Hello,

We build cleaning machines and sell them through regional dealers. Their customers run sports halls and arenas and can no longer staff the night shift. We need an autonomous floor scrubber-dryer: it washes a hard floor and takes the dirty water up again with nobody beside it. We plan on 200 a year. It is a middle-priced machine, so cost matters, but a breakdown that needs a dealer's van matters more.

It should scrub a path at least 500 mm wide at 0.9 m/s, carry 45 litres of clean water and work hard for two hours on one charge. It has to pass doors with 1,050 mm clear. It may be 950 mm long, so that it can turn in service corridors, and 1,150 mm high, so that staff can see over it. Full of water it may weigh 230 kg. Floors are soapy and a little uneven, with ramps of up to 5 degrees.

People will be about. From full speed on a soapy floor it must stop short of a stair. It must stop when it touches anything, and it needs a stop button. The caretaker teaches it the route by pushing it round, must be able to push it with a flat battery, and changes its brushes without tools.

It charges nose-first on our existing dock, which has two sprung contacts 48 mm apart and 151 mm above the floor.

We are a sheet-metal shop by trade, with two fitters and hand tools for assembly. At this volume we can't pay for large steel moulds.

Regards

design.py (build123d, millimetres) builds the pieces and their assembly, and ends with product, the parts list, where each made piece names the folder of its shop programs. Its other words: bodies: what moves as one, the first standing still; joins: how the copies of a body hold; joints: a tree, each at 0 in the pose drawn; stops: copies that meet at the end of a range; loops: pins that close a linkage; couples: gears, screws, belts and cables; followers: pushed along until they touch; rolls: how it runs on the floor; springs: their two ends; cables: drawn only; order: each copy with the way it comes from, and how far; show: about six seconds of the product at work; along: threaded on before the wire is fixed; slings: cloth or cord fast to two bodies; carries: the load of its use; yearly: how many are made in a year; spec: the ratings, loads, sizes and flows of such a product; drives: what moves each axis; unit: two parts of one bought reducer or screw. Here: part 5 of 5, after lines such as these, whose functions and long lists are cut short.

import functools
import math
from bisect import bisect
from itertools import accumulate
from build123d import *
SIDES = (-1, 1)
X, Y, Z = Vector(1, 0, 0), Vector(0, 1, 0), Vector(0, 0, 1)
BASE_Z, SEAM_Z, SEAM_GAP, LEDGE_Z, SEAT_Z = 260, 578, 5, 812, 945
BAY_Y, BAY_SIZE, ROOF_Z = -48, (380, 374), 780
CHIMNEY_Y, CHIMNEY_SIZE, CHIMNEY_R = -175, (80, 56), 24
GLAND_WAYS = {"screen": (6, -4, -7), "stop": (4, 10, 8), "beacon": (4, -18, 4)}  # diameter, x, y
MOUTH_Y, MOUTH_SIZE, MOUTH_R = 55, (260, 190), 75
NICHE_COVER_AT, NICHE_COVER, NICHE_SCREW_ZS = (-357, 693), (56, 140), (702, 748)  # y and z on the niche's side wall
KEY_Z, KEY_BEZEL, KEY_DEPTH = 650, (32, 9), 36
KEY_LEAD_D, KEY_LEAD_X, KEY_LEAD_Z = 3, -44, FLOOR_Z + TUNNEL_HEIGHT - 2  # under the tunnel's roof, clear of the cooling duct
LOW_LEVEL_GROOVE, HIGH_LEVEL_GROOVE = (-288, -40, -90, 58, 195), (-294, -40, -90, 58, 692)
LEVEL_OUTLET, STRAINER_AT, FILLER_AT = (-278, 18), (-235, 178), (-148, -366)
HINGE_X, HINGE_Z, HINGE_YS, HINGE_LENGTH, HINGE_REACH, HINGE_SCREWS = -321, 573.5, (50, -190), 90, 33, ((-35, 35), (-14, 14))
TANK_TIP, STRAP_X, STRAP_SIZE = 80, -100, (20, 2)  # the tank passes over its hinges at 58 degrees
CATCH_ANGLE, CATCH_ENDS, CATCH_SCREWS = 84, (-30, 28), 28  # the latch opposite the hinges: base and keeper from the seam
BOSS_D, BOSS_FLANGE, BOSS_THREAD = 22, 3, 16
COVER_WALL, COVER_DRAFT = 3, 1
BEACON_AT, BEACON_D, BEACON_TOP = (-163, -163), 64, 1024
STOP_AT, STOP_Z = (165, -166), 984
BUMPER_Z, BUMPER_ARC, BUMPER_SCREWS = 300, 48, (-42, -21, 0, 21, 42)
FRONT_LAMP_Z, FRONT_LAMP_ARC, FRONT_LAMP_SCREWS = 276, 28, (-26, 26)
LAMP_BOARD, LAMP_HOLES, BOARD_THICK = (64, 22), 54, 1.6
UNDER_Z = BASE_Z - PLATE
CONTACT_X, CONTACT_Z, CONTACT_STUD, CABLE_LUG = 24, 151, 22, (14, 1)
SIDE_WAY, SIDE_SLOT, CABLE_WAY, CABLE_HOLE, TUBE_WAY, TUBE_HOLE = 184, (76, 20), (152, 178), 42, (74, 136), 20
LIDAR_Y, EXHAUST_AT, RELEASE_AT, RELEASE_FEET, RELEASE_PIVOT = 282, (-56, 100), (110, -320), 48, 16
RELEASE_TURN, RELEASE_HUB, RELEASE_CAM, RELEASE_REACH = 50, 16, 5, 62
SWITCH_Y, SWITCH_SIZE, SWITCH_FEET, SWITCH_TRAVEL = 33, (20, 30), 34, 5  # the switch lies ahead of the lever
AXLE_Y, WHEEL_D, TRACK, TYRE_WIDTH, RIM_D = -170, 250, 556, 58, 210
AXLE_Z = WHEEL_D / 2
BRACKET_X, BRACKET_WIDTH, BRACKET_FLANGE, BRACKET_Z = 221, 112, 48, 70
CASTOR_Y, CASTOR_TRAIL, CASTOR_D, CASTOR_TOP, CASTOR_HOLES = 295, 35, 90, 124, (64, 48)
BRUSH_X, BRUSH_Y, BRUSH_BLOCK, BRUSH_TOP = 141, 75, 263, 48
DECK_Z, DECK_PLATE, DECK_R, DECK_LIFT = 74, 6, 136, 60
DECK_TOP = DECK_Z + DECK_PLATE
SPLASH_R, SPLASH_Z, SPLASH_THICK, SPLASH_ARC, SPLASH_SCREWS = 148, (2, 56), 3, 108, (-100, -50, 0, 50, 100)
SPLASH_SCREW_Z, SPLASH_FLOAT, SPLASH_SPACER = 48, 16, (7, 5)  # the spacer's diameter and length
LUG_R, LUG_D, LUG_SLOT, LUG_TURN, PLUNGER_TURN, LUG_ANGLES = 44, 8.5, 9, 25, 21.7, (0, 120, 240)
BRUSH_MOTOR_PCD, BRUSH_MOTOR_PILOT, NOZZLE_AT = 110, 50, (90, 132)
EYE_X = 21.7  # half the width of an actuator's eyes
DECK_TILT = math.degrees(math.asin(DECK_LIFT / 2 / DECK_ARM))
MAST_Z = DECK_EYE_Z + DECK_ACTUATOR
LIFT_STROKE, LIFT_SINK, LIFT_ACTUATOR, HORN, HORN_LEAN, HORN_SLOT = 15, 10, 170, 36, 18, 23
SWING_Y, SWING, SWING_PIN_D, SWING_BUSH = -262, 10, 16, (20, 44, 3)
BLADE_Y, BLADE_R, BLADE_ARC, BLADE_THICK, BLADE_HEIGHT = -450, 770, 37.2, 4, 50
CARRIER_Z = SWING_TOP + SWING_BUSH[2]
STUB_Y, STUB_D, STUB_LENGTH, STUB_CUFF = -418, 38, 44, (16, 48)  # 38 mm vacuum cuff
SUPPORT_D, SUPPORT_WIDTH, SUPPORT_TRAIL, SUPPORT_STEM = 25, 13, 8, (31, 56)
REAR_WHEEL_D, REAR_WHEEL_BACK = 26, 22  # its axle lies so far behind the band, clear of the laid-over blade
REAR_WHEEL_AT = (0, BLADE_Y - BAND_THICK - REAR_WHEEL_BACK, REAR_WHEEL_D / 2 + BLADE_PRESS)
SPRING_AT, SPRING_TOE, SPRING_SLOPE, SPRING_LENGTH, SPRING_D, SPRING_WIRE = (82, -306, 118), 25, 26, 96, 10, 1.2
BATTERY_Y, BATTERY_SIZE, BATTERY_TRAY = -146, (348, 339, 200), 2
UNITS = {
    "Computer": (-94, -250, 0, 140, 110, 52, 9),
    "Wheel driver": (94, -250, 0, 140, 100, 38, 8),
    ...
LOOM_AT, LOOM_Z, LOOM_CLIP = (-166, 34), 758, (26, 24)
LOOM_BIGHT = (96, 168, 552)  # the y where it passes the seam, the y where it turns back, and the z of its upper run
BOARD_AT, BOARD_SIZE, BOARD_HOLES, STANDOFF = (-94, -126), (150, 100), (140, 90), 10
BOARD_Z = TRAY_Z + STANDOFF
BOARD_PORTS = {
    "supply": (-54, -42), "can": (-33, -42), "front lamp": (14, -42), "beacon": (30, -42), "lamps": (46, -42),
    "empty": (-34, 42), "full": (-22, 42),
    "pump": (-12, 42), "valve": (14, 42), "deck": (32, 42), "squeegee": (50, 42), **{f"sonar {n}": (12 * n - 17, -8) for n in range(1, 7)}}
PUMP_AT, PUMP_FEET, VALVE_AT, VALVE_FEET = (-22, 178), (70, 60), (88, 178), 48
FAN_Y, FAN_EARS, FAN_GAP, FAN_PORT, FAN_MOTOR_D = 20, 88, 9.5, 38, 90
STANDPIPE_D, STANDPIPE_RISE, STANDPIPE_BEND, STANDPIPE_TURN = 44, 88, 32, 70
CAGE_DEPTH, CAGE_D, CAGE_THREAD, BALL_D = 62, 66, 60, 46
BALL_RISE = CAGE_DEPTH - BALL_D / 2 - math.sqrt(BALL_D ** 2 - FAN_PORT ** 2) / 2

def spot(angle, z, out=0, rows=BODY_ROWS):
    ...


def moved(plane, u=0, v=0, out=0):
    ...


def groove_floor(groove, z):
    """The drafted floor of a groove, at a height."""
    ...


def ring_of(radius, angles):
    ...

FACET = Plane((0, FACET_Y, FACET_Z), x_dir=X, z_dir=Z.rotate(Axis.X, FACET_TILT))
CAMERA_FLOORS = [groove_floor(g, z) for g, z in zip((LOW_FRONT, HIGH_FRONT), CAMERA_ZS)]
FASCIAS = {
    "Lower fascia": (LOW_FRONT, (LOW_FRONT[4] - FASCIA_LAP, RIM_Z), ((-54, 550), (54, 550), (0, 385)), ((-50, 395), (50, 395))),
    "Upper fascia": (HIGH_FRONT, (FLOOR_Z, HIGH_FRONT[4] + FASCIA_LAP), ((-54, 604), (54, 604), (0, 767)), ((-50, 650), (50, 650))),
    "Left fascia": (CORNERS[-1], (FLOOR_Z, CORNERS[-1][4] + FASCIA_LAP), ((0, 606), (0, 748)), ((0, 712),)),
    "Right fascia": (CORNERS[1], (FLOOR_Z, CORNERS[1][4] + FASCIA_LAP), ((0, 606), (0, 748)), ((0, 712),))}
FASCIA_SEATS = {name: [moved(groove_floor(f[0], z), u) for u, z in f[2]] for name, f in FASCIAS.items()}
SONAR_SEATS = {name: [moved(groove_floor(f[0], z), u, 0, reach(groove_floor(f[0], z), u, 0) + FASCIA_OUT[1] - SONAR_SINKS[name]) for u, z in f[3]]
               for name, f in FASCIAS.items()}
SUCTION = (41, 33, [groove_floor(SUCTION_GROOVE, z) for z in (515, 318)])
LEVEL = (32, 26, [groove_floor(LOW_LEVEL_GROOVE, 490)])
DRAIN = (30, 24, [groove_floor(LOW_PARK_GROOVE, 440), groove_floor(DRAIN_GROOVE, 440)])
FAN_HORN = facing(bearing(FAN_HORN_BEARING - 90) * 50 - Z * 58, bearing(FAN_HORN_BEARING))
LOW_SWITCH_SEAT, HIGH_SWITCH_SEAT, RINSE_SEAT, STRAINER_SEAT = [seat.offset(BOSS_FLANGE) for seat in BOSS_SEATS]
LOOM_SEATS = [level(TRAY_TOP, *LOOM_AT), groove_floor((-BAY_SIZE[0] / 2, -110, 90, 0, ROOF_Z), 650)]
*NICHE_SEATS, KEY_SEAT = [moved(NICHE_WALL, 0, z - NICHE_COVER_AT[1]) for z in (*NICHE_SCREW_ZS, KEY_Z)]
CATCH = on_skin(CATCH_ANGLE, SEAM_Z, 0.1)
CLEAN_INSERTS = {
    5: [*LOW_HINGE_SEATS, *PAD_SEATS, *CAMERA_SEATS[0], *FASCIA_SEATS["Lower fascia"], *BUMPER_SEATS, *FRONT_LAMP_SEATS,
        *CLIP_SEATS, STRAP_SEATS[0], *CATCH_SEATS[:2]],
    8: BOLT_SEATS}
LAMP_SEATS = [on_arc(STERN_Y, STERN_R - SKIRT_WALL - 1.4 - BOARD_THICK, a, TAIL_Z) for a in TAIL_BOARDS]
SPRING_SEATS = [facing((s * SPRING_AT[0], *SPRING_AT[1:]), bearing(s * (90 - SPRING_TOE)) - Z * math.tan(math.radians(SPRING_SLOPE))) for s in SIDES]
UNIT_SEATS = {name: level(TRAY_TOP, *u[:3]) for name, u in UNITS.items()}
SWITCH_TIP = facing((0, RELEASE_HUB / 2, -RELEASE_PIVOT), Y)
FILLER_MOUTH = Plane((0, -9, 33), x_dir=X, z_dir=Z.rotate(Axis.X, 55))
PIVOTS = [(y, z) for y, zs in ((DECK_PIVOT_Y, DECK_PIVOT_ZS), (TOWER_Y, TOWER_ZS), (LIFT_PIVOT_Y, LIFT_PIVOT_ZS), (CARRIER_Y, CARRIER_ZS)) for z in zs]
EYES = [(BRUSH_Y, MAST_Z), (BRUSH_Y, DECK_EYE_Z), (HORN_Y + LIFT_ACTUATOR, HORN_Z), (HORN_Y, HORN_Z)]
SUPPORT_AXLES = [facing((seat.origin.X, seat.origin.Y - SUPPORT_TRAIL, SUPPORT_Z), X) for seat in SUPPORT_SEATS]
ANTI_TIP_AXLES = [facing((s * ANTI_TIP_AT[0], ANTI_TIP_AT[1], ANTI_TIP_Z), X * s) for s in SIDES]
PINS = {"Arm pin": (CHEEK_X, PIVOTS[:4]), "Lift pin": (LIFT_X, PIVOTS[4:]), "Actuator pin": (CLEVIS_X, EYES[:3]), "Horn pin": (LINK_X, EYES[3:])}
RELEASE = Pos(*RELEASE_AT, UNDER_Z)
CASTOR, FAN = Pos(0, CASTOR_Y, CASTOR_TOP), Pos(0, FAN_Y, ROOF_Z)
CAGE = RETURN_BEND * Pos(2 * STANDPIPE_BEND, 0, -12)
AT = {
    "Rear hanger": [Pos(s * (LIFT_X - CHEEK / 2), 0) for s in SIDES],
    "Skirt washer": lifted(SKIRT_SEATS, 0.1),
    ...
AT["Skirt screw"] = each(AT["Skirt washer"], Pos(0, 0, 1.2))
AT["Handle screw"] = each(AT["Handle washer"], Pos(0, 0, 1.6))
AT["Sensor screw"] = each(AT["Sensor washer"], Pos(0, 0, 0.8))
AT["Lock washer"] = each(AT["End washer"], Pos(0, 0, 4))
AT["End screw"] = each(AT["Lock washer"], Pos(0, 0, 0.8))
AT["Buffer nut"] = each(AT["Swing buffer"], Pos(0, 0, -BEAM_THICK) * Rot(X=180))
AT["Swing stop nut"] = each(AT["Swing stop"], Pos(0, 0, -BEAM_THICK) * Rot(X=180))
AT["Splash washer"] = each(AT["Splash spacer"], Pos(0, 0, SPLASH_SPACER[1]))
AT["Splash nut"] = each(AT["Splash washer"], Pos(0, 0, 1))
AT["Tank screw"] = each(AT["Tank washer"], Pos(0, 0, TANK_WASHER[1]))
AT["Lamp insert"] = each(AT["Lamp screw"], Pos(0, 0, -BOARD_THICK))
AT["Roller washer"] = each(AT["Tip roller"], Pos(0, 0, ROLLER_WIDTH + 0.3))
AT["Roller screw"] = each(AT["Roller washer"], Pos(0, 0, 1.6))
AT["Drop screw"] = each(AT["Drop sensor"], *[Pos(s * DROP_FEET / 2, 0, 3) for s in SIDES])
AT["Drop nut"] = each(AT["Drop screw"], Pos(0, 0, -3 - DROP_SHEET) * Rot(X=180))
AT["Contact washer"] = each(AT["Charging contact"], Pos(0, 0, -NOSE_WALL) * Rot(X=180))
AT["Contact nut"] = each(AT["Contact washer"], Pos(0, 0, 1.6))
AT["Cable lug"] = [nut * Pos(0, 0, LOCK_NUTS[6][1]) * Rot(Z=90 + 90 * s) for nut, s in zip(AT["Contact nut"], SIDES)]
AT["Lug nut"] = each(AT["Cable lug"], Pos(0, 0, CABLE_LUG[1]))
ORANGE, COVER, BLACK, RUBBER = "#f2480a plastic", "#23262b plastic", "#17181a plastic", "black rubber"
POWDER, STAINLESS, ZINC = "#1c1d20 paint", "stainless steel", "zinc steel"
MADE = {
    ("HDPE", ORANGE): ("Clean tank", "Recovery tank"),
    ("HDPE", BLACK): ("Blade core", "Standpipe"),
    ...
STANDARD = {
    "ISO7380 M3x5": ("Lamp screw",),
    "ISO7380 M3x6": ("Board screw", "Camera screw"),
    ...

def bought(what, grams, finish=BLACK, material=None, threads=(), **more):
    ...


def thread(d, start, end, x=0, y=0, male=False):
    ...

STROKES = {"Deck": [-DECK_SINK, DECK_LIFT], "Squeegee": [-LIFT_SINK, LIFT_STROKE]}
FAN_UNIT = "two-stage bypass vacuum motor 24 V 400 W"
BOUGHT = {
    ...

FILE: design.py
    "Upper hinge leaf": bought("flush hinge 90 mm, inner leaf", 60, STAINLESS, "stainless steel 304"),
    "Hinge pin": bought("knurled hinge pin 6x90", 21, "chrome", "brass C360"),
    "Tank strap": bought("webbing strap 20 mm with steel eyelets, 3 kN", 20, material="fabric"),
    "Tank boss": bought("spin-weld boss with brass thread M16", 12, ORANGE, "HDPE", [thread(BOSS_THREAD, BOSS_FLANGE, BOSS_FLANGE - BOSS_THREAD)]),
    "Filler neck": bought("spin-weld filler neck 44 mm", 22, material="HDPE",
                          threads=[{"male": True, "d": 44, "pitch": 3, "from": list(FILLER_MOUTH.offset(6).origin), "to": list(FILLER_MOUTH.offset(-6).origin)}]),
    "Filler cap": bought("vented filler cap 44 mm with keeper", 35, material="PP", threads=[{**thread(44, -6, 6), "pitch": 3}]),
    "Level switch": bought("capacitive level switch M16 with seal, 5 V", 25, "white plastic", "PP", [thread(BOSS_THREAD, 0, -BOSS_THREAD, male=True)]),
    "Level spigot": bought("spin-weld hose spigot 25 mm", 8, material="HDPE"),
    "Drain spigot": bought("spin-weld hose spigot 30 mm", 10, material="HDPE"),
    "Inlet elbow": bought("weld-in inlet elbow 38 mm", 95, material="HDPE"),
    "Rinse coupling": bought("self-closing rinse coupling M16 with seal", 70, "chrome", "brass C360", [thread(BOSS_THREAD, 0, -BOSS_THREAD, male=True)]),
    "Suction hose": bought("corrugated vacuum hose 35 mm with cuffs", 290, RUBBER, "TPE"),
    "Riser hose": bought("moulded hose bend 32 mm", 100, RUBBER, "rubber EPDM"),
    "Level hose": bought("clear ribbed hose 25 mm with ear clamp", 160, "#b4a79a plastic", "TPU"),
    "Drain hose": bought("drain hose 25 mm with cuff", 210, RUBBER, "rubber EPDM"),
    "Drain hose band": bought("ear clamp 36 mm", 8, STAINLESS, "stainless steel 304"),
    "Suction hose band": bought("worm-drive hose clamp 44 mm", 18, STAINLESS, "stainless steel 304"),
    "Riser hose band": bought("ear clamp 38 mm", 9, STAINLESS, "stainless steel 304"),
    "Level hose cap": bought("drain cap 25 mm with keeper and vent seat", 70, RUBBER, "rubber EPDM"),
    "Level vent": bought("push-in vent 8 mm with ePTFE membrane, watertight to 0.6 bar", 1, material="PA6"),
    "Drain hose cap": bought("drain cap 25 mm with keeper", 85, RUBBER, "rubber EPDM"),
    **{f"{name} clip": bought(f"snap-in hose clip {hose[0]} mm", 8, material="PA6") for name, hose in (("Suction", SUCTION), ("Level", LEVEL), ("Drain", DRAIN))},
    "Fan housing": bought(FAN_UNIT, 1900, ZINC),
    "Fan rotor": bought(FAN_UNIT, 650, "aluminium"),
    "Muffler": bought("foam-lined in-line silencer for 36 mm hose", 70, RUBBER, "rubber EPDM"),
    "Exhaust elbow": bought("reinforced 90 degree elbow hose 35 mm", 110, RUBBER, "rubber EPDM"),
    "Exhaust elbow band": bought("ear clamp 42 mm", 9, STAINLESS, "stainless steel 304"),
    "Edge trim": bought("edge trim for 2 mm sheet, 50 long", 4, RUBBER, "rubber EPDM"),
    "Standpipe flange": bought("weld-on socket flange 44 mm", 18, material="HDPE"),
    "Return bend": bought("socket-weld return bend 44 mm", 55, material="HDPE", threads=[thread(CAGE_THREAD, -2, -12, 2 * STANDPIPE_BEND, male=True)]),
    "Float cage": bought("screw-on float cage 60 mm with stainless screen, 40 mesh", 45, "white plastic", "PP", [thread(CAGE_THREAD, 10, 0)]),
    "Float ball": bought("hollow float ball 46 mm", 25, "white plastic", "PP"),
    "Touchscreen": bought("10 inch touchscreen 12 V 8 W", 650, "#4b5560 plastic"),
    "Beacon": bought("LED beacon 24 V 3 W with stud M6", 140, "#b5121b plastic", threads=[thread(6, 0, -8, male=True)]),
    "Stop button": bought("emergency stop button 22 mm, two NC contacts, 24 V", 45, "#8c1218 plastic", threads=[{**thread(22, 0, -16, male=True), "pitch": 1}]),
    "Key switch": bought("key switch 22 mm, off and on, 24 V, IP65", 55, "chrome", threads=[{**thread(22, 0, -16, male=True), "pitch": 1}]),
    **{f"{name} nut": bought("ring nut M22x1", 3, threads=[{**thread(22, 0, -6), "pitch": 1}]) for name in ("Stop button", "Key switch")},
    "Niche screw": {"bought": "ISO7380 M5x10", "finish": "blackened steel"},
    "Grip": bought("rubber grip for 22 mm bar", 70, RUBBER, "rubber"),
    "Ultrasonic sensor": bought("ultrasonic sensor 5 V 0.1 W, 20 mm, one wire for trigger and echo", 14),
    "Depth camera": bought("depth camera 5 V 3 W, USB", 75, threads=[thread(3, 0, 6, s * 22.5) for s in SIDES]),
    "Bumper": bought("safety edge switch 24 V, 24 high and 40 deep, shaped to the front, gives 15 after it switches", 450, RUBBER, "rubber EPDM"),
    "Front lamp": bought("flexible LED lamp strip 24 V 3 W", 50, "#ff3a1e plastic", "silicone")}


# ---------------------------------------------------------------- bodies and joins

HANDS = ((1, "left", -1), (2, "right", 1))


def named(pieces, *numbers):
    """Copies of one or more pieces: those numbered, or all that are listed in AT, or the only one."""
    return [f"{piece}-{n}" for piece in pieces.split(", ") for n in numbers or range(1, len(AT.get(piece, [0])) + 1)]


def joined(how, copies, *others):
    """Each copy to the one other, or to the others in equal shares."""
    return [[copy, others[k * len(others) // len(copies)], how] for k, copy in enumerate(copies)]


# An arm is: its copy, its pivot on the chassis, and the kind and numbers of its bushes.
ARMS = {"lower deck arm": ("Deck arm-1", PIVOTS[0], ("Arm bush", 1, 2, 5, 6)), "upper deck arm": ("Deck arm-2", PIVOTS[1], ("Arm bush", 3, 4, 7, 8)),
        "lower squeegee arm": ("Squeegee arm-1", PIVOTS[4], ("Arm bush", 9, 10, 11, 12)), "upper squeegee arm": ("Top link-1", PIVOTS[5], ("Link bush",))}
LOW_INSERTS = len(CLEAN_INSERTS[5])
BODIES = {
    "frame": ["Chassis plate-1"],
    "tank": named("Recovery tank, Middle insert, Drain spigot, Drain hose, Drain hose band, Drain hose cap, Inlet elbow, Rinse coupling")
    + named("Riser hose, Riser hose band, Debris basket, Chimney gland, Catch keeper, Suction hose band, Standpipe, Standpipe flange, Return bend, Float cage")
    + named("Fan housing, Fan gasket, Exhaust elbow, Exhaust elbow band, Fan screw, Niche cover, Niche screw")
    + named("Handle plate, Column, Handlebar, Handle washer, Handle screw, Grip, Upper fascia, Left fascia, Right fascia")
    + named("Console, Stand screw, Console screw, Screen tape, Touchscreen, Beacon, Stop button, Stop button nut, Key switch, Key switch nut")
    + named("Upper hinge leaf, Console bracket", 1, 2) + named("Level switch, Camera bracket, Depth camera, Strap screw, Loom clip, Loom screw", 2)
    + named("Camera screw, Bracket screw, Catch screw", 3, 4) + named("Tank boss", 2, 3) + named("Hinge screw", 5, 6, 7, 8)
    + named("Small insert")[LOW_INSERTS:] + named("Fascia screw")[3:] + named("Ultrasonic sensor")[2:],
    **{f"{hand} wheel": named("Drive output, Axle, Seal sleeve, Wheel, Tyre, End washer, Lock washer, End screw", n)
       + named("Bearing inner ring, Key", 2 * n - 1, 2 * n) for n, hand, _ in HANDS},
    **{f"{hand} rotor": named("Drive rotor", n) for n, hand, _ in HANDS},
    "castor fork": named("Castor fork"),
    "castor wheel": named("Castor wheel"),
    **{body: [arm, *named(*bushes)] for body, (arm, _, bushes) in ARMS.items()},
    "deck": named("Deck plate, Deck tower, Deck shroud, Shroud screw, Splash screw, Splash spacer, Splash washer, Splash nut, Brush motor screw, Nozzle")
    + named("Deck lug, Brush motor", 1, 2) + named("Arm pin", 3, 4) + named("Actuator pin", 2) + named("Pin clip", 3, 4, 10),
    **{f"{hand} brush": named("Brush shaft, Brush hub, Brush", n) + named("End washer, Lock washer, End screw", n + 2) + named("Key", n + 4)
       + named("Brush plunger", *range(3 * n - 2, 3 * n + 1)) for n, hand, _ in HANDS},
    **{f"{hand} skirt": named("Splash skirt", n) for n, hand, _ in HANDS},
    "deck actuator": named("Deck actuator"),
    "deck rod": named("Deck actuator rod"),
    "squeegee actuator": named("Squeegee actuator"),
    "squeegee rod": named("Squeegee actuator rod"),
    "carrier": named("Carrier, Swing bush") + named("Lift pin", 3, 4) + named("Pin clip", 7, 8),
    "squeegee": named("Swing plate, Swing pin, Swing buffer, Buffer nut, Squeegee beam, Suction stub, Blade core, Core insert, Star knob, Blade peg")
    + named("Rear blade, Long band, Short band, Band latch, Band clamp, Clamp screw, Front blade, Front band, Band screw, Support stem, Support bracket")
    + named("Rear wheel fork") + named("Anti-tip pin, Anti-tip clip", 3)
    + named("Swing stop, Swing stop nut, Support knob") + named("Roller post, Roller washer, Roller screw", 1, 2) + named("End washer, Lock washer, End screw", 5),
    **{f"{hand} roller": named("Tip roller", n) for n, hand, _ in HANDS},
    **{f"support {part} {n}": named(f"Support {part}", n) for part in ("fork", "wheel") for n in (1, 2)},
    "rear wheel": named("Rear wheel"),
    **{f"{hand} anti-tip roller": named("Anti-tip roller", n) for n, hand, _ in HANDS},
    "brake release": named("Release lever"),
    "release switch": named("Release plunger"),
    "tank latch": named("Catch lever"),
    "level hose": named("Level hose, Level hose cap, Level vent"),
    "fan": named("Fan rotor"),
    "float": named("Float ball"),
    "lid": named("Lid, Lid gasket")}
BODIES["upper squeegee arm"] += ["Horn pin-1", "Pin clip-12"]

SONAR_HOMES = [f"{name}-1" for name, seats in SONAR_SEATS.items() for _ in seats]
JOINS = [
    *joined("weld", named("Wheel bracket", 1, 2) + named("Front hanger, Rear hanger, Mast, Tail clevis, Exhaust pipe"), "Chassis plate-1"),
    *joined("weld", named("Cooling duct"), "Well cover-1"),
    *joined("weld", named("Nose bar"), "Front hanger-1"),
    *joined("weld", named("Anti-tip fork"), *named("Wheel bracket", 1, 2)),
    *joined("weld", named("Deck plate") + named("Deck lug", 1, 2), "Deck tower-1"),
    *joined("weld", named("Rear wheel fork"), "Long band-1"),
    *joined("weld", named("Suction stub, Support bracket") + named("Roller post", 1, 2), "Squeegee beam-1"),
    *joined("weld", named("Swing pin"), "Swing plate-1"),
    *joined("weld", named("Long band, Short band"), "Band latch-1"),
    *joined("weld", named("Handle plate, Handlebar"), "Column-1"),
    *joined("weld", named("Filler neck, Level spigot") + named("Tank boss", 1, 4), "Clean tank-1"),
    *joined("weld", named("Drain spigot, Inlet elbow, Standpipe flange") + named("Tank boss", 2, 3), "Recovery tank-1"),
    *joined("weld", named("Standpipe flange, Return bend"), "Standpipe-1"),
    *joined("overmould", named("Tyre", 1, 2), *named("Wheel", 1, 2)),
    *joined("press", named("Bearing inner ring", 1, 2, 3, 4), *named("Axle", 1, 2)),
    *joined("press", named("Bearing outer ring", 1, 2, 3, 4), *named("Bearing housing", 1, 2)),
    *joined("press", named("Shaft seal", 1, 2), *named("Bearing housing", 1, 2)),
    *[join for arm, _, bushes in ARMS.values() for join in joined("press", named(*bushes), arm)],
    *joined("press", named("Swing bush"), "Carrier-1"),
    *joined("press", named("Core insert, Blade peg"), "Blade core-1"),
    *joined("press", named("Standoff, Unit nut, Loom nut"), "Electronics tray-1"),
    *joined("press", named("Lamp insert"), "Skirt-1"),  # these and the core's inserts are melted in
    *joined("glue", named("Ultrasonic sensor"), *SONAR_HOMES),
    *joined("press", named("Hinge pin"), *named("Lower hinge leaf", 1, 2)),
    *joined("press", named("Grip"), "Handlebar-1"),
    *joined("press", named("Exhaust elbow, Muffler, Level hose cap, Drain hose cap"), *named("Fan housing, Exhaust pipe, Level hose, Drain hose")),
    *joined("press", named("Level vent"), "Level hose cap-1"),
    *joined("press", named("Suction hose, Chimney gland"), *named("Suction stub, Recovery tank")),
    *joined("press", named("Drop nut"), *named("Drop bracket", 1, 2)),
    *joined("rests", named("Debris basket"), "Recovery tank-1"),
    *joined("clamp", named("Suction hose band"), "Suction hose-1"),
    *joined("press", named("Suction hose, Riser hose"), "Inlet elbow-1"),
    *joined("press", named("Level hose, Drain hose"), *named("Level spigot, Drain spigot")),
    *joined("press", named("Strainer, Pump, Pump, Water valve"), *named("Feed hose, Link hose")),
    *joined("crimp", named("Drain hose band, Riser hose band, Exhaust elbow band"), *named("Drain hose, Riser hose, Exhaust elbow")),
    *joined("crimp", named("Water hose band"), *named("Feed hose, Link hose")),
    *joined("press", named("Lid gasket"), "Lid-1"),
    *joined("glue", named("Battery pad", 1, 2), "Electronics tray-1"),
    *joined("glue", named("Duct seal, Motor collar, Edge trim, Exhaust collar"), *named("Cooling duct, Cooling duct, Well cover, Muffler")),
    *joined("glue", named("Touchscreen, Console"), "Screen tape-1"),
    *joined("glue", named("Fan gasket, Well gasket"), *named("Fan housing, Well cover"))]


# ---------------------------------------------------------------- motion

def hinge(name, on, at, axis=X, moves=None, **more):
    return {"name": name, "type": "hinge", "on": on, "moves": moves or name, "at": list(at), "axis": list(axis), **more}


def pinned(first, second, place):
    return {"between": [first, second], "at": [0, *place], "axis": list(X)}


LEVEL_ROOT = moved(groove_floor(LOW_LEVEL_GROOVE, BASE_Z + LEVEL[0]), out=LEVEL[1]).origin

JOINTS = [
    *[hinge(f"{hand} {part}", "frame", (s * x, AXLE_Y, AXLE_Z), -X) for _, hand, s in HANDS for part, x in (("wheel", TRACK / 2), ("rotor", BRACKET_X / 2))],
    hinge("castor swivel", "frame", CASTOR.position, Z, "castor fork"),
    hinge("castor wheel", "castor fork", (0, CASTOR_Y - CASTOR_TRAIL, CASTOR_D / 2), -X),
    *[hinge(body, "frame", (0, *pivot)) for body, (_, pivot, _) in ARMS.items()],
    hinge("deck", "lower deck arm", (0, *PIVOTS[2])),
    hinge("deck actuator", "frame", (0, *EYES[0])),
    hinge("deck lift", "deck actuator", (0, *EYES[1]), Z, "deck rod", type="slide", range=STROKES["Deck"]),
    *[hinge(f"{hand} brush", "deck", (s * BRUSH_X, BRUSH_Y, DECK_TOP), Z * s) for _, hand, s in HANDS],
    *[hinge(f"{hand} skirt", "deck", (s * (BRUSH_X + SPLASH_R), BRUSH_Y, SPLASH_SCREW_Z), Z, type="slide", range=[0, SPLASH_FLOAT], holds_by="load")
      for _, hand, s in HANDS],
    hinge("carrier", "lower squeegee arm", (0, *PIVOTS[6])),
    hinge("squeegee actuator", "frame", (0, *EYES[2])),
    hinge("squeegee lift", "squeegee actuator", (0, *EYES[3]), Y, "squeegee rod", type="slide", range=STROKES["Squeegee"]),
    hinge("squeegee swing", "carrier", (0, SWING_Y, CARRIER_Z), Z, "squeegee", range=[-SWING, SWING]),
    *[hinge(f"{hand} roller", "squeegee", AT["Tip roller"][n - 1].position, Z) for n, hand, _ in HANDS],
    *[hinge(f"support swivel {n}", "squeegee", stem.position, Z, f"support fork {n}") for n, stem in enumerate(AT["Support stem"], 1)],
    *[hinge(f"support wheel {n}", f"support fork {n}", axle.origin, -X) for n, axle in enumerate(SUPPORT_AXLES, 1)],
    hinge("rear wheel", "squeegee", REAR_WHEEL_AT, -X),
    *[hinge(f"{hand} anti-tip roller", "frame", ANTI_TIP_AXLES[n - 1].origin, -X) for n, hand, _ in HANDS],
    hinge("brake release", "frame", RELEASE.position - Z * RELEASE_PIVOT, -X, range=[0, RELEASE_TURN], holds_by=named("Release lever, Release base")),
    hinge("release switch", "frame", RELEASE.position + SWITCH_TIP.origin, Y, type="slide", range=[0, SWITCH_TRAVEL]),
    hinge("tank latch", "frame", moved(CATCH, 0, CATCH_ENDS[0], 8).origin, CATCH.x_dir, range=[0, 60], holds_by=named("Catch lever, Catch base")),
    # The level hose is pulled from its clip and lowered, to drain the clean tank or to tip the other. It bends all along, not at one place
    hinge("level hose", "frame", LEVEL_ROOT, -Y, range=[0, 90], flexes="Level hose-1"),
    hinge("tank", "frame", (HINGE_X, sum(HINGE_YS) / 2, HINGE_Z), -Y, range=[0, TANK_TIP], after={"level hose": 90, "tank latch": 60}),
    hinge("fan", "tank", FAN.position - Z * 100, Z),
    hinge("float", "tank", CAGE.position - Z * CAGE_DEPTH / 2, Z, type="slide", range=[0, BALL_RISE], holds_by="load"),
    hinge("lid", "tank", (0, MOUTH_Y, SEAT_Z), Z, type="slide", range=[0, 60], loose=True)]
DRIVES = [
    # The driver ramps the wheels at 0.5 m/s2 and reverses at 0.3 m/s; lidar and cameras slow the robot to 0.05 m/s before anything they see can reach the bumper.
    # Before a ramp that was marked in teaching, the computer slows it to 0.3 m/s to come down, or raises deck and squeegee to climb.
    *[{"joint": f"{hand} wheel", "by": named("Drive stator, Drive rotor", n), "rated": 22, "peak": 44, "speed": 460, "brake": True} for n, hand, _ in HANDS],
    *[{"joint": f"{hand} brush", "by": named("Brush motor, Brush shaft", n), "rated": 10, "peak": 20, "speed": 1200} for n, hand, _ in HANDS],
    # An actuator has no brake: its screw locks itself
    *[{"joint": f"{unit.lower()} lift", "by": named(f"{unit} actuator, {unit} actuator rod"), "rated": 750, "peak": 1000, "speed": 15, "brake": True}
      for unit in ("Deck", "Squeegee")],
    {"joint": "fan", "by": named("Fan housing, Fan rotor"), "rated": 0.2, "peak": 0.4, "speed": 96000}]


# ---------------------------------------------------------------- cables and flexing hoses

def cable(d, *route, finish=RUBBER):
    """A run through its corners, each rounded; a body's name holds for the points that follow it."""
    body, points = "frame", []
    for item in route:
        if isinstance(item, str):
            body = item
        else:
            points.append((body, Vector(item)))
    legs = [b - a for (_, a), (_, b) in zip(points, points[1:])]
    room = [leg.length * (0.9 if k in (0, len(legs) - 1) else 0.48) for k, leg in enumerate(legs)]
    through = [(*points[0], legs[0])]
    for k, (body, corner) in enumerate(points[1:-1]):
        back = min(4 * d, room[k], room[k + 1])
        through += [(body, corner - legs[k].normalized() * back, legs[k]), (body, corner + legs[k + 1].normalized() * back, legs[k + 1])]
    through.append((*points[-1], legs[-1]))
    return {"d": d, "finish": finish, "through": [[body, [round(v, 1) for v in p], [round(v, 3) for v in way.normalized()]] for body, p, way in through]}


def onto(unit, along, lane):
    """Down from a height onto a unit's terminal, or onto a socket of the control board."""
    if unit in UNITS:
        end = UNIT_SEATS[unit].from_local_coords((along, UNITS[unit][4] / 2 - 8, UNITS[unit][5] + 8))
    else:
        end = Vector(*BOARD_AT, BOARD_Z + BOARD_THICK) + Vector(BOARD_PORTS[unit]) + X * along
    return [Vector(end.X, end.Y, lane), end]


def link(d, lane, first, second, finish=RUBBER):
    return cable(d, *reversed(onto(*first, lane)), *onto(*second, lane), finish=finish)


def lead(d, lane, target, *route, finish=RUBBER):
    """Along a route, then upright to a lane over the tray, and to its terminal."""
    last = Vector(route[-1])
    return cable(d, *route, (last.X, last.Y, lane), *onto(*target, lane), finish=finish)


def through_seam(start, turn):
    """From a sensor along its groove, and in through the gap between the tanks."""
    return [start, turn, (turn.X, turn.Y, SEAM_Z), Vector(turn.X * 0.6, 110 if abs(turn.X) > 100 else 122, SEAM_Z)]


def loomed(k, d, target, *route):
    """From the recovery tank: under the fan bay's roof into the loom. Its bight between two clips hangs in the well, and is still slack with the tank tipped."""
    u, v = [(0, 0), *ring_of(8, range(0, 360, 36))][k]
    low, high = [seat.offset(LOOM_CLIP[1]).origin + X * u for seat in LOOM_SEATS]
    lane, (rise, bight, top) = 540 + 3 * k, [size + v for size in LOOM_BIGHT]
    return cable(d, "tank", *route, (high.X, CHIMNEY_Y + v, LOOM_Z), (high.X, CHIMNEY_Y + v, high.Z + v), (high.X, rise, high.Z + v),
                 "frame", (low.X, rise, top), (low.X, bight, top), (low.X, bight, low.Z - v), (low.X, -8 - v, low.Z - v), (low.X, -8 - v, lane),
                 *onto(*target, lane))


def to_roof(*route):
    return [*route, (*tuple(route[-1])[:2], LOOM_Z)]


def from_console(way, target, *route):
    """Over the chimney's gland, and down through its own hole."""
    d, x, y = GLAND_WAYS[way]
    return d, target, *to_roof(*route, (x, CHIMNEY_Y + y, SEAT_Z + 19))


RED, TUBE = "#b3201c plastic", "#d8dde0 plastic"
PLUG_Y, PLUG_Z = BATTERY_Y + BATTERY_SIZE[1] / 2 + 16, BASE_Z + BATTERY_TRAY + BATTERY_SIZE[2] - 31
WAY_X, WAY_Y = CABLE_WAY
CONTACT_RUNS = [[(lug * Pos(CABLE_LUG[0], 0, CABLE_LUG[0])).position, (s * 38, 236, CONTACT_Z), (s * 38, 236, 212), (s * 64, 264, 212),
                 (s * (WAY_X - 2), WAY_Y + 13, 212)] for lug, s in zip(AT["Cable lug"], SIDES)]
# A sensor's lead is: its diameter, its terminal, and its way to the seam.
CAMERA_LEADS = [(4, ("Computer", 20 + 10 * k), through_seam(moved(floor, s * 45, 0, 30).origin, moved(floor, s * 70, 0, 30).origin))
                for k, (floor, s) in enumerate(zip(CAMERA_FLOORS, SIDES))]
SONAR_LEADS = [(3, (f"sonar {k + 1}", 0), through_seam(seat.offset(-22).origin, moved(seat, u, 0, -38).origin))
               for k, (seat, u) in enumerate(zip([seat for seats in SONAR_SEATS.values() for seat in seats], (-16, 16, -16, 16, 14, -14)))]
LOW_LEADS, HIGH_LEADS = [CAMERA_LEADS[0], *SONAR_LEADS[:2]], [*SONAR_LEADS[2:], CAMERA_LEADS[1]]
POWER = [
    lead(9, 545, ("Main fuse", -22), (-54, PLUG_Y, PLUG_Z), (-54, 72, PLUG_Z), finish=RED),
    link(9, 548, ("Main fuse", 22), ("Bus bar", -17), RED),
    link(9, 563, ("Bus bar", -26), ("Contactor", 12), RED),
    link(7, 563, ("Contactor", -4), ("Brush and fan driver", -34), RED),
    link(7, 563, ("Contactor", -12), ("Wheel driver", -58), RED),
    lead(9, 558, ("Bus bar", 2), (-70, PLUG_Y, PLUG_Z), (-70, 70, PLUG_Z)),
    link(7, 545, ("Bus bar", 18), ("Brush and fan driver", -22)),
    link(7, 553, ("Bus bar", 26), ("Wheel driver", -46)),
    link(4, 540, ("Bus bar", -9), ("Branch fuse", 8), RED),
    link(4, 536, ("Branch fuse", -8), ("Converter", 24), RED),
    lead(5, 525, ("Charge diode", 12), (70, PLUG_Y, PLUG_Z), (70, 72, PLUG_Z), finish=RED),
    lead(5, 532, ("Charge diode", -12), *CONTACT_RUNS[1], finish=RED),
    cable(5, *CONTACT_RUNS[0], (2 - WAY_X, WAY_Y + 13, PLUG_Z), (-120, 150, PLUG_Z), (54, 150, PLUG_Z), (54, PLUG_Y, PLUG_Z)),
    link(4, 542, ("Bus bar", 10), ("Converter", 14)),
    link(5, 552, ("Converter", -24), ("Computer", -58)),
    link(5, 545, ("Safety relay", -13), ("supply", 0)),
    link(5, 545, ("Converter", -6), ("Safety relay", -18)),
    link(3, 557, ("Safety relay", 18), ("Contactor", 4))]
SIGNALS = [
    link(3, 545, ("Computer", -48), ("Wheel driver", -34)),
    link(3, 538, ("Brush and fan driver", 8), ("can", 0)),
    link(3, 534, ("Wheel driver", -24), ("Brush and fan driver", -2)),
    link(3, 545, ("Inertial unit", 0), ("Computer", 58)),
    link(3, 542, ("Safety relay", -8), ("Computer", -38))]
MOTORS = [
    *[lead(d, lane + 3 * s, target, (s * x, AXLE_Y + y / 2, AXLE_Z + 54), (s * x, AXLE_Y + y / 2, 222), (s * SIDE_WAY, AXLE_Y + y, 222))
      for s in SIDES for d, lane, x, y, target in ((8, 568, 101, -16, ("Wheel driver", 20 + 20 * s)), (5, 556, 110, 0, ("Wheel driver", 34 + 20 * s)),
                                                   (4, 546, 101, 14, ("Wheel driver", 42 + 20 * s)))],
    *[lead(7, 562, ("Brush and fan driver", 34 + 12 * s), "deck", (s * BRUSH_X, BRUSH_Y + 20 * s, DECK_TOP + 216), (s * BRUSH_X, BRUSH_Y + 20 * s, 345),
           (s * 118, 140, 345), "frame", (s * 118, 140, 470), (s * BRUSH_X, 80, 470)) for s in SIDES],
    lead(5, 534, ("deck", 0), "deck actuator", (0, BRUSH_Y + 45, MAST_Z + 12), (0, BRUSH_Y + 45, MAST_Z + 50), "frame", (-20, 60, MAST_Z + 90)),
    lead(5, 520, ("squeegee", 0), "squeegee actuator", (-EYE_X, -88, 200), (-60, -88, 200), "frame", (-135, -142, 234), (-SIDE_WAY, -142, 234)),
    lead(4, 560, ("pump", 0), (20, PUMP_AT[1], BASE_Z + 54), (20, PUMP_AT[1], 345), (30, 140, 345)),
    lead(4, 566, ("valve", 0), (120, VALVE_AT[1], BASE_Z + 52))]
SENSORS = [
    lead(5, 572, ("Computer", 44), (25, LIDAR_Y, 236), (90, LIDAR_Y - 10, 236), (WAY_X - 8, WAY_Y, 236)),
    *[lead(3, 556, ("Wheel driver", 30 + 2 * s), *[(sensor * Pos(0, v, 7)).position for v in (-8, -17)], (s * (WAY_X + 9), WAY_Y + 11, 224), *onward)
      for sensor, s, onward in zip(AT["Drop sensor"], SIDES, ([(-WAY_X - 9, WAY_Y + 11, 410), (-130, 208, 410), (-20, 200, 410)], []))],
    lead(4, 549, ("Safety relay", 8), *[RELEASE.position + Vector(0, SWITCH_Y + SWITCH_SIZE[1] / 2 + y, -14) for y in (0, 20)],
         (140, -142, 241), (SIDE_WAY, -142, 241)),
    lead(3, 550, ("Wheel driver", -12), *[spot(FRONT_LAMP_ARC + 1, z, 3) for z in (BUMPER_Z - 11, 247)], (194, 255, 243), (186, 200, 243), (WAY_X, WAY_Y - 6, 243)),
    lead(3, 560, ("front lamp", 0), spot(18, FRONT_LAMP_Z - 8, 3), spot(18, 247, 3), (110, 250, 243), (WAY_X - 4, WAY_Y - 11, 243)),
    *[cable(d, *route, route[-1] - Vector(0, 35, 8), *onto(*target, SEAM_Z - 8)) for d, target, route in LOW_LEADS],
    lead(3, 552, ("empty", 0), LOW_SWITCH_SEAT.offset(7).origin, LOW_SWITCH_SEAT.offset(19).origin)]
LOOM = [loomed(k, *run) for k, run in enumerate([
    (7, ("Brush and fan driver", 34), *to_roof((45, FAN_Y, ROOF_Z - 130), (140, FAN_Y, ROOF_Z - 130)), (90, -90, LOOM_Z)),
    from_console("screen", ("Computer", 0), moved(FACET, -4, 42, -16).origin),
    (3, ("full", 0), *to_roof(HIGH_SWITCH_SEAT.offset(7).origin)),
    from_console("stop", ("Safety relay", 1), (STOP_AT[0] - 11, STOP_AT[1], SEAT_Z + 19)),
    (KEY_LEAD_D, ("Converter", 6), *to_roof(KEY_SEAT.offset(COVER_WALL - KEY_DEPTH).origin, *[(KEY_LEAD_X, NICHE_COVER_AT[0], z) for z in (KEY_Z, KEY_LEAD_Z)],
                                            (KEY_LEAD_X, BAY_Y - BAY_SIZE[1] / 2 + 22, KEY_LEAD_Z))),
    from_console("beacon", ("beacon", 0), (BEACON_AT[0] + BEACON_D / 2, BEACON_AT[1], SEAT_Z + 19)),
    *[(d, target, *to_roof(*route), (-95, 122, LOOM_Z)) for d, target, route in HIGH_LEADS]])]
LAMPS = [  # a chain from right to left, whose last socket stays empty
    *[cable(3, *[moved(seat, u, 0, out).origin for seat, u, out in ((a, 12, 0), (a, 12, -14), (b, -12, -14), (b, -12, 0))]) for a, b in zip(LAMP_SEATS, LAMP_SEATS[1:])],
    lead(3, 540, ("lamps", 0), *[moved(LAMP_SEATS[-1], u, 0, out).origin for u, out in ((12, 0), (12, -16), (45, -16))],
         (160, -310, 242), (155, -200, 242), (SIDE_WAY, -200, 242))]
BOWDENS = [  # from each brake's hand release, round the squeegee's hanger, to the lever
    cable(5, (s * 58, AXLE_Y - 8, AXLE_Z + 52), (s * 58, AXLE_Y - 24, AXLE_Z + 52), (s * 100, AXLE_Y - 60, AXLE_Z + 75), *end)
    for s, end in ((-1, [(-100, RELEASE_AT[1], UNDER_Z - 12), RELEASE.position - Vector(15, 0, 12)]),
                   (1, [RELEASE.position + Vector(at) for at in ((42, 35, -33), (42, 0, -12), (15, 0, -12))]))]
HOSES = [
    *[cable(8, *start, *[(s * TUBE_WAY[0], TUBE_WAY[1], z) for z in (start[-1][2], 222)], "deck", (s * 104, 158, 150), (s * NOZZLE_AT[0], NOZZLE_AT[1], 128),
            (s * NOZZLE_AT[0], NOZZLE_AT[1], DECK_TOP + 22), finish=TUBE)
      for s, start in ((-1, [(69, 178, 278), (50, 178, 278), (40, 143, 284)]), (1, [(88, 159, 294)]))]]


# ---------------------------------------------------------------- order of assembly

def put(copies, *moves, **more):
    """One step; the moves lead from the copies' place outward."""
    step = {"put": named(copies) if isinstance(copies, str) else copies, **more}
    if len(moves) == 1:
        step.update({"from": [round(v, 4) for v in moves[0].normalized()], "travel": round(moves[0].length)})
    elif moves:
        step["path"] = [[round(v, 2) for v in move] for move in moves]
    return [step]


def seated(piece, *numbers, travel=30, axis=Z):
    """Each copy goes in along its own axis; those that point the same way share a step."""
    ways = {}
    for copy in named(piece, *numbers):
        seat = Plane(AT[piece][int(copy.split("-")[-1]) - 1])
        ways.setdefault(tuple(round(v, 4) for v in seat.from_local_coords(axis) - seat.origin), []).append(copy)
    return [step for way, copies in ways.items() for step in put(copies, Vector(way) * travel)]


def group(name, steps, *moves):
    return [{"group": name, "steps": steps}, *put([f"@{name}"], *moves)]


def in_turn(*runs):
    return [step for run in runs for step in run]


def arm_steps(body, *moves):
    arm, _, bushes = ARMS[body]
    return group(body, put([arm]) + seated(*bushes), *moves)


def pin_steps(pin, *numbers, travel=140):
    before = sum(len(AT[kind]) for kind in list(PINS)[:list(PINS).index(pin)])
    return seated(pin, *numbers, travel=travel) + seated("Pin clip", *[before + n for n in numbers], travel=14, axis=-X)


def end_steps(n, travel=30):
    return in_turn(*[seated(piece, n, travel=travel) for piece in ("End washer", "Lock washer", "End screw")])


def bolt_steps(numbers, *moves):
    return put(named("Tank washer", *numbers), *moves) + put(named("Tank screw", *numbers), *moves)


def band_steps(hose, *bands):
    """Each band is slid along its hose to the spigot, and crimped there."""
    return in_turn(*[put([band], along=f"{hose}-1") for band in bands or named(f"{hose} band")])


def wheel_steps(n, hand, s):
    inner, outer, out = 2 * n - 1, 2 * n, X * s
    return in_turn(
        put(named("Drive gearbox, Drive output, Drive stator, Drive rotor, Drive brake, Drive encoder", n), out * -4, Z * -200),
        group(f"{hand} axle", in_turn(
            put(named("Axle", n)), put(named("Bearing inner ring, Bearing outer ring", inner), out * -60),
            put(named("Bearing inner ring, Bearing outer ring", outer), out * 60),
            *[put(named(piece, n), out * 90) for piece in ("Bearing housing", "Seal sleeve", "Shaft seal")], seated("Key", inner, outer, axis=X)), out * 120),
        seated("Housing screw", *range(4 * n - 3, 4 * n + 1)),
        group(f"{hand} wheel", put(named("Wheel", n)) + put(named("Tyre", n), out * 70), out * 100), end_steps(n))


def brush_steps(n, s):
    brush = in_turn(put(named("Brush hub", n)),
                    put(named("Brush", n), Z * -70, turn={"at": [s * BRUSH_X, BRUSH_Y, 0], "axis": list(Z), "angle": s * LUG_TURN}),
                    seated("Brush plunger", *range(3 * n - 2, 3 * n + 1), travel=95))
    return in_turn(put(named("Brush motor, Brush shaft", n), Z * 60), seated("Key", n + 4, axis=X, travel=10),
                   group(f"brush {n}", brush, Z * -80), end_steps(n + 2, 65))


def fascia_steps(name):
    sensors = [n for n, home in enumerate(SONAR_HOMES, 1) if home == f"{name}-1"]
    return group(name, put(name) + seated("Ultrasonic sensor", *sensors), FASCIA_SEATS[name][0].z_dir * 100)


CHASSIS_STEPS = in_turn(
    put("Chassis plate"), put(named("Wheel bracket", 1, 2) + named("Front hanger, Rear hanger, Tail clevis"), Z * -30),
    put("Anti-tip fork", Y * -30), put("Nose bar", Y * 30), put("Mast, Exhaust pipe", Z * 30),
    put(named("Anti-tip roller", 1, 2), Z * -40), seated("Anti-tip pin", 1, 2), seated("Anti-tip clip", 1, 2, travel=14, axis=-X),
    put(named("Cable grommet, Tube grommet, Slot grommet", 1, 2), Z * 20),
    put("Squeegee actuator, Squeegee actuator rod", Z * -150), pin_steps("Actuator pin", 3, travel=58),
    arm_steps("upper squeegee arm", Y * -100), pin_steps("Lift pin", 2), pin_steps("Horn pin", 1, travel=80),
    arm_steps("lower squeegee arm", Z * -100), pin_steps("Lift pin", 1),
    group("swing", in_turn(
        put("Swing plate"), put("Swing pin", Z * -30), seated("Swing buffer"), seated("Buffer nut"), seated("Swing stop"), seated("Swing stop nut"),
        group("carrier", put("Carrier") + seated("Swing bush"), Z * 60), end_steps(5),
        *[put(named("Centring spring", n), seat.y_dir * 40) for n, seat in enumerate(SPRING_SEATS, 1)]), Z * -150), pin_steps("Lift pin", 3, 4),
    *[wheel_steps(*hand) for hand in HANDS],
    put("Castor plate, Castor fork, Castor wheel", Z * -30), *[put(named("Castor screw", 2 * n - 1, 2 * n), Z * -20, X * s * 100) for n, _, s in HANDS],
    seated("Castor nut", travel=16), put("Lidar", Z * -10, Y * -140, Z * -220), seated("Sensor washer"), seated("Sensor screw"),
    *[group(f"{hand} drop sensor", in_turn(put(named("Drop bracket", n)), seated("Drop nut", 2 * n - 1, 2 * n), seated("Drop sensor", n),
                                           seated("Drop screw", 2 * n - 1, 2 * n)), Z * -100) for n, hand, _ in HANDS],
    put("Release base, Release lever", Z * -35, Y * -140), put("Release switch, Release plunger", Z * -35, X * 45, Y * -170), seated("Mount screw"),
    arm_steps("upper deck arm", Y * -40, Z * -220), pin_steps("Arm pin", 2),
    arm_steps("lower deck arm", Y.rotate(Axis.X, DECK_TILT) * -40, Z * -170), pin_steps("Arm pin", 1),
    put("Deck actuator, Deck actuator rod", Z * 300), pin_steps("Actuator pin", 1, travel=58),
    group("skirt", in_turn(put("Skirt"), seated("Lamp insert"), put("Tail lens", Y * -30), seated("Lens washer"), seated("Lens screw"),
                           seated("Lamp board", axis=-Z), seated("Lamp screw")), Z * -6, Y * -125, Z * -260),
    *[seated(piece, 1, 2, 3, 4, travel=260) + put(named(piece, 5, 6), Z * -110, Y * -120) for piece in ("Skirt washer", "Skirt screw")],
    group("deck", in_turn(
        put("Deck plate"), put("Deck tower", Z * 30), put(named("Deck lug", 1, 2), Z * 120), put("Deck shroud", Z * 180), seated("Shroud screw"), seated("Nozzle"),
        put(named("Splash skirt", 1, 2), Z * -50), *[seated(f"Splash {part}") for part in ("screw", "spacer", "washer", "nut")],
        *[brush_steps(n, s) for n, _, s in HANDS], seated("Brush motor screw")), Z * -300),
    put(named("Arm pin", 3, 4), X * 140, Y * -110, Z * -200), seated("Pin clip", 3, 4, travel=14, axis=-X),
    put(named("Actuator pin", 2), X * 58, Y.rotate(Axis.X, DECK_TILT) * 58, X * 300), seated("Pin clip", 10, travel=14, axis=-X))
ELECTRIC_STEPS = in_turn(
    put("Pump, Water valve", Z * 40), seated("Pump screw", travel=12), put("Link hose", Z * 30), band_steps("Link hose", *named("Water hose band", 3, 4)),
    put("Battery tray", Z * 40), seated("Pillar"), put(named("Pillar screw", 1, 2), Z * -110, Y * -160),
    put(named("Pillar screw", 3, 4), Z * -30, Y * -80, Z * -240), put("Battery", Z * 220),
    group("electronics", in_turn(
        put("Electronics tray"), seated("Standoff", axis=-Z), seated("Unit nut"), seated("Loom nut"), put(named("Battery pad", 1, 2), Z * -20),
        put(", ".join(UNITS), Z * 30), seated("Unit screw"), seated("Loom clip", 1), seated("Loom screw", 1),
        put("Control board", Z * 70), seated("Board screw")), Z * 60), seated("Tray screw"), seated("Cover post"))
# The moulder welds the tanks' fittings in before delivery; their steps here only show how they go in.
TANK_STEPS = in_turn(
    group("clean tank", in_turn(
        put("Clean tank"), seated("Small insert", *range(1, LOW_INSERTS + 1)), seated("Large insert"), put("Filler neck", Z * 30),
        put("Filler cap", FILLER_MOUTH.z_dir * 30), put("Level spigot", Z * -30), seated("Tank boss", 1, 4), seated("Level switch", 1, travel=65),
        seated("Tank pad"), seated("Strap screw", 1), put(named("Lower hinge leaf", 1, 2), Z * 30), seated("Hinge screw", 1, 2, 3, 4)), Z * 340),
    bolt_steps((1, 2), Z * -280), bolt_steps((3, 4), Z * -60, Y * 400),
    bolt_steps((5, 6), Z * -100, Y * -120), put("Strainer", Z * -66, X * -160), put("Feed hose", in_place="threaded"),
    band_steps("Feed hose", *named("Water hose band", 1, 2)),
    put("Muffler", Z * 40), put("Exhaust collar", Z * 30),
    group("well cover", in_turn(put("Well cover"), put("Cooling duct", Z * 30), put("Duct seal, Motor collar", Z * 30), put("Well gasket", Z * -20),
                                put("Edge trim", Y * 20)), Z * 40), seated("Cover screw"),
    group("recovery tank", in_turn(
        put("Recovery tank"), seated("Small insert", *range(LOW_INSERTS + 1, len(AT["Small insert"]) + 1)), seated("Middle insert"),
        group("key switch", in_turn(put("Niche cover"), put("Key switch", KEY_SEAT.z_dir * 45), put("Key switch nut", KEY_SEAT.z_dir * -45)),
              KEY_SEAT.z_dir * 50), seated("Niche screw"),
        put("Drain spigot", Z * -30), seated("Tank boss", 2, 3), put("Inlet elbow, Rinse coupling", RINSE_SEAT.z_dir * 120),
        seated("Level switch", 2, travel=65), seated("Loom clip", 2), put(named("Loom screw", 2), LOOM_SEATS[1].z_dir * 50, Z * -120),
        seated("Strap screw", 2), put("Chimney gland", Z * 70), put("Debris basket", Z * 17, Vector(62, 55), Z * 220),
        group("standpipe", in_turn(put("Standpipe"), put("Standpipe flange", Z * -20), put("Return bend", Z * 30),
                                   group("float", put("Float cage") + put("Float ball", Z * 90), Z * -11, X.rotate(Axis.Z, STANDPIPE_TURN) * 60)), Z * 220),
        put("Riser hose", in_place="threaded"), band_steps("Riser hose"),
        group("fan", in_turn(put("Fan housing, Fan rotor"), put("Fan gasket", Z * 20), put("Exhaust elbow", FAN_HORN.z_dir * 30),
                             band_steps("Exhaust elbow")), Z * -220), seated("Fan screw"),
        put(named("Upper hinge leaf", 1, 2), Z * -30), seated("Hinge screw", 5, 6, 7, 8)), Z * 120),
    seated("Hinge pin", travel=95, axis=-Z), put("Catch keeper", CATCH.z_dir * 30), put("Catch base, Catch lever", CATCH.z_dir * 30), seated("Catch screw"),
    put("Tank strap", in_place="tied"))  # it goes under its two screws with the tank tipped
COVER_STEPS = in_turn(
    *[group(f"camera {n}", in_turn(put(named("Camera bracket", n)), put(named("Depth camera", n), floor.z_dir * 30), seated("Camera screw", 2 * n - 1, 2 * n)),
            floor.z_dir * 100) for n, floor in enumerate(CAMERA_FLOORS, 1)],
    seated("Bracket screw"), *[fascia_steps(name) for name in FASCIAS], seated("Fascia screw", travel=80),
    put("Bumper, Front lamp", Y * 60), seated("Strip screw", travel=60),
    group("nose", in_turn(put("Nose"), seated("Charging contact"),
                          *[seated(piece, travel=20) for piece in ("Contact washer", "Contact nut", "Cable lug", "Lug nut")]), Y * 120), seated("Nose screw"),
    group("handle", in_turn(put("Column"), put("Handle plate", Y * 30), put("Handlebar", X * 320)), Y * -80),
    seated("Handle washer"), seated("Handle screw"), seated("Grip", travel=130),
    put(named("Console bracket", 1, 2), Z * 60), seated("Stand screw", travel=45), put("Beacon", Z * 70),
    group("console", in_turn(put("Console"), put("Screen tape", FACET.z_dir * 30), put("Touchscreen", FACET.z_dir * 30),
                             put("Stop button", Z * 45), put("Stop button nut", Z * -45)), Z * 90),
    seated("Console screw"),
    group("lid", put("Lid") + put("Lid gasket", Z * -20), Z * 70),
    *[seated(piece) for piece in ("Suction clip", "Level clip", "Drain clip", "Clip screw")],
    *[put(hose, in_place="threaded") for hose in ("Level hose", "Drain hose")],
    band_steps("Drain hose"),
    put("Level hose cap", Z * 22, X * -80), put("Level vent", LEVEL[2][0].y_dir * 11, X * -80), put("Drain hose cap", Z * 22, Y * -80))
SQUEEGEE_STEPS = in_turn(
    group("squeegee", in_turn(
        put("Squeegee beam"), put("Suction stub, Support bracket", Z * 30), put(named("Roller post", 1, 2), Z * 30),
        *[put(named("Support stem, Support fork, Support wheel", n), Z * -40) for n in (1, 2)], seated("Support knob"),
        seated("Tip roller"), seated("Roller washer"), seated("Roller screw"),
        group("blades", in_turn(
            put("Blade core"), seated("Core insert"), seated("Blade peg"), put("Front blade", Y * 40), put("Front band", Y * 40), seated("Band screw"),
            put("Rear blade", Y * -40), group("strap", put("Band latch") + put("Long band, Short band", Y * 40) + put("Rear wheel fork", Y * -30), Y * -40),
            seated("Band clamp"), seated("Clamp screw")), Z * -60),
        put("Rear wheel", Y * -40), seated("Anti-tip pin", 3), seated("Anti-tip clip", 3, travel=14, axis=-X), seated("Star knob", 3, 4)), Z * -1, Y * -200),
    seated("Star knob", 1, 2), put("Suction hose", in_place="threaded"), band_steps("Suction hose"))

product = {
    "name": "Autonomous floor scrubber-dryer",
    "yearly": 200,
    "pieces": {
        **{name: {"folder": name.lower().replace(" ", "_").replace("-", "_"), "material": material, "finish": finish} for (material, finish), names in MADE.items() for name in names},
        **{name: {"bought": size, **({"finish": STAINLESS} if size.startswith(("ISO", "DIN", "TAPPING")) else {})}
           for size, names in STANDARD.items() for name in names},
        **BOUGHT},
    "bodies": BODIES,
    "joins": JOINS,
    "joints": JOINTS,
    "loops": [pinned("upper deck arm", "deck", PIVOTS[3]), pinned("deck rod", "deck", EYES[1]),
              pinned("upper squeegee arm", "carrier", PIVOTS[7]), pinned("squeegee rod", "upper squeegee arm", EYES[3])],
    "couples": [{"follows": f"{hand} rotor", "drive": f"{hand} wheel", "ratio": 26, "between": named("Drive rotor, Drive output", n), "unit": True}
                for n, hand, _ in HANDS],
    "followers": [{"joint": "release switch", "between": named("Release plunger, Release lever"), "toward": -1}],
    "stops": [
        *[{"joint": "release switch", "at": end, "between": named("Release plunger, Release switch")} for end in (0, SWITCH_TRAVEL)],
        {"joint": "tank", "at": 0, "between": ["Recovery tank-1", "Tank pad-1"]},
        *[{"joint": "float", "at": end, "between": ["Float ball-1", seat]} for end, seat in ((0, "Float cage-1"), (BALL_RISE, "Return bend-1"))],
        *[{"joint": "squeegee swing", "at": s * SWING, "between": named("Swing stop, Carrier")} for s in SIDES],
        *[{"joint": f"{hand} skirt", "at": end, "between": [f"Splash skirt-{n}", f"Splash spacer-{n * len(SPLASH_SCREWS)}"]}
          for n, hand, _ in HANDS for end in (0, SPLASH_FLOAT)],
        *[{"joint": f"{unit.lower()} lift", "at": end, "between": named(f"{unit} actuator rod, {unit} actuator")}
          for unit, ends in STROKES.items() for end in ends]],
    # Only the strap stops the tank. The two rear hoses cross the seam too, and are pulled from their clips before it is tipped
    "slings": [[copy, "frame", "tank"] for copy in named("Tank strap, Drain hose")] + [["Suction hose-1", "tank", "squeegee"]],
    "springs": [{"copy": f"Centring spring-{n}", "from": ["carrier", list(seat.origin)], "to": ["squeegee", list(seat.offset(SPRING_LENGTH).origin)]}
                for n, seat in enumerate(SPRING_SEATS, 1)],
    "rolls": {"along": list(Y), "wheels": [["left wheel", "Tyre-1"], ["right wheel", "Tyre-2"], ["castor wheel", "Castor wheel-1"]]},
    "drives": DRIVES,

    "carries": [{"on": [tank], "newtons": 500} for tank in named("Clean tank, Recovery tank")],  # 51 litres in each
    # Battery rail, 25.6 V, 125 A: battery, main fuse, and a two-pole bus bar that also takes each return, on 25 mm2. The charging contacts reach
    #   the pack's port through a fused diode, 30 A, so they are dead when it is off the dock.
    # Drive rail, 25.6 V, 65 A rated and 120 A with wheels and brushes at peak, behind the 150 A contactor, on 16 mm2 to each driver: the wheel driver
    #   (2 x 30 A peak; a phase, an encoder and a brake cable to each motor) and the brush and fan driver (3 x 30 A; a two-core cable to each motor).
    # Auxiliary rail, 25.6 V, 6 A: branch fuse, the converter's outlet, safety relay, control board. The board has a bridge for each actuator (2.1 A)
    #   and a switch each for pump, valve, beacon and lamps (1.3 A in all). Every lead has a keyed socket of its own.
    # 12 V, 8 A, from the converter: the computer, which feeds lidar and touchscreen and, by USB, the cameras and the inertial unit. CAN runs from it
    #   through both drivers to the board.
    # 5 V, 0.5 A, from the control board: two level switches, and six ultrasonic sensors through level shifters, each on three wires to an input of its own.
    # The key switch turns the converter on, and with it every rail but the battery's.
    # The bumper and the two drop sensors (5 V from the wheel driver) each hold one of that driver's quick-stop inputs closed. If one opens, or its
    #   lead breaks, the driver brakes at peak torque, without ramp or computer, and will then only reverse.
    # The stop button opens the safety relay, which at once drops the contactor and the board's supply: every drive stops, the brakes close and the
    #   valve shuts. The computer stays on, and restarts only from the screen. The lever inside the skirt frees the brakes without power; its switch
    #   is in series with both channels of the stop button, so nothing drives until the lever is home again.
    "cables": POWER + SIGNALS + MOTORS + SENSORS + LOOM + LAMPS + BOWDENS + HOSES,
    "order": CHASSIS_STEPS + ELECTRIC_STEPS + TANK_STEPS + COVER_STEPS + SQUEEGEE_STEPS,
    "show": [
        {"move": {"deck lift": DECK_LIFT, "squeegee lift": LIFT_STROKE}, "seconds": 1},
        {"move": {"deck lift": 0, "squeegee lift": 0}, "seconds": 1},
        *[{"move": {"roll": 300 * k, "left brush": 720 * k, "right brush": 720 * k, "fan": 1440 * k, "squeegee swing": swing,
                    "rear wheel": round(math.degrees(600 * k / REAR_WHEEL_D)),
                    **{f"support wheel {n}": round(math.degrees(600 * k / SUPPORT_D)) for n in (1, 2)}}, "seconds": 1.4, "steady": True}
          for k, swing in enumerate((SWING - 2, 2 - SWING, 0), 1)]],
    "spec": {
        "grams": 150000,
        "volts": 25.6, "run_hours": 2,  # with every motor near its rating; scrubbing on the level takes some 870 W, for three hours
        "flows": [
            {"of": "water", "bar": 0.03, "in": [*STRAINER_AT, BASE_Z + 3], "out": [VALVE_AT[0] - 17, VALVE_AT[1], BASE_Z + 18], "bore": 4},
            {"of": "air", "bar": 0.12, "in": [0, STUB_Y, BLADE_HEIGHT - 4], "out": [*EXHAUST_AT, UNDER_Z], "open": {"float": 0}, "shut": {"float": BALL_RISE}}]}}
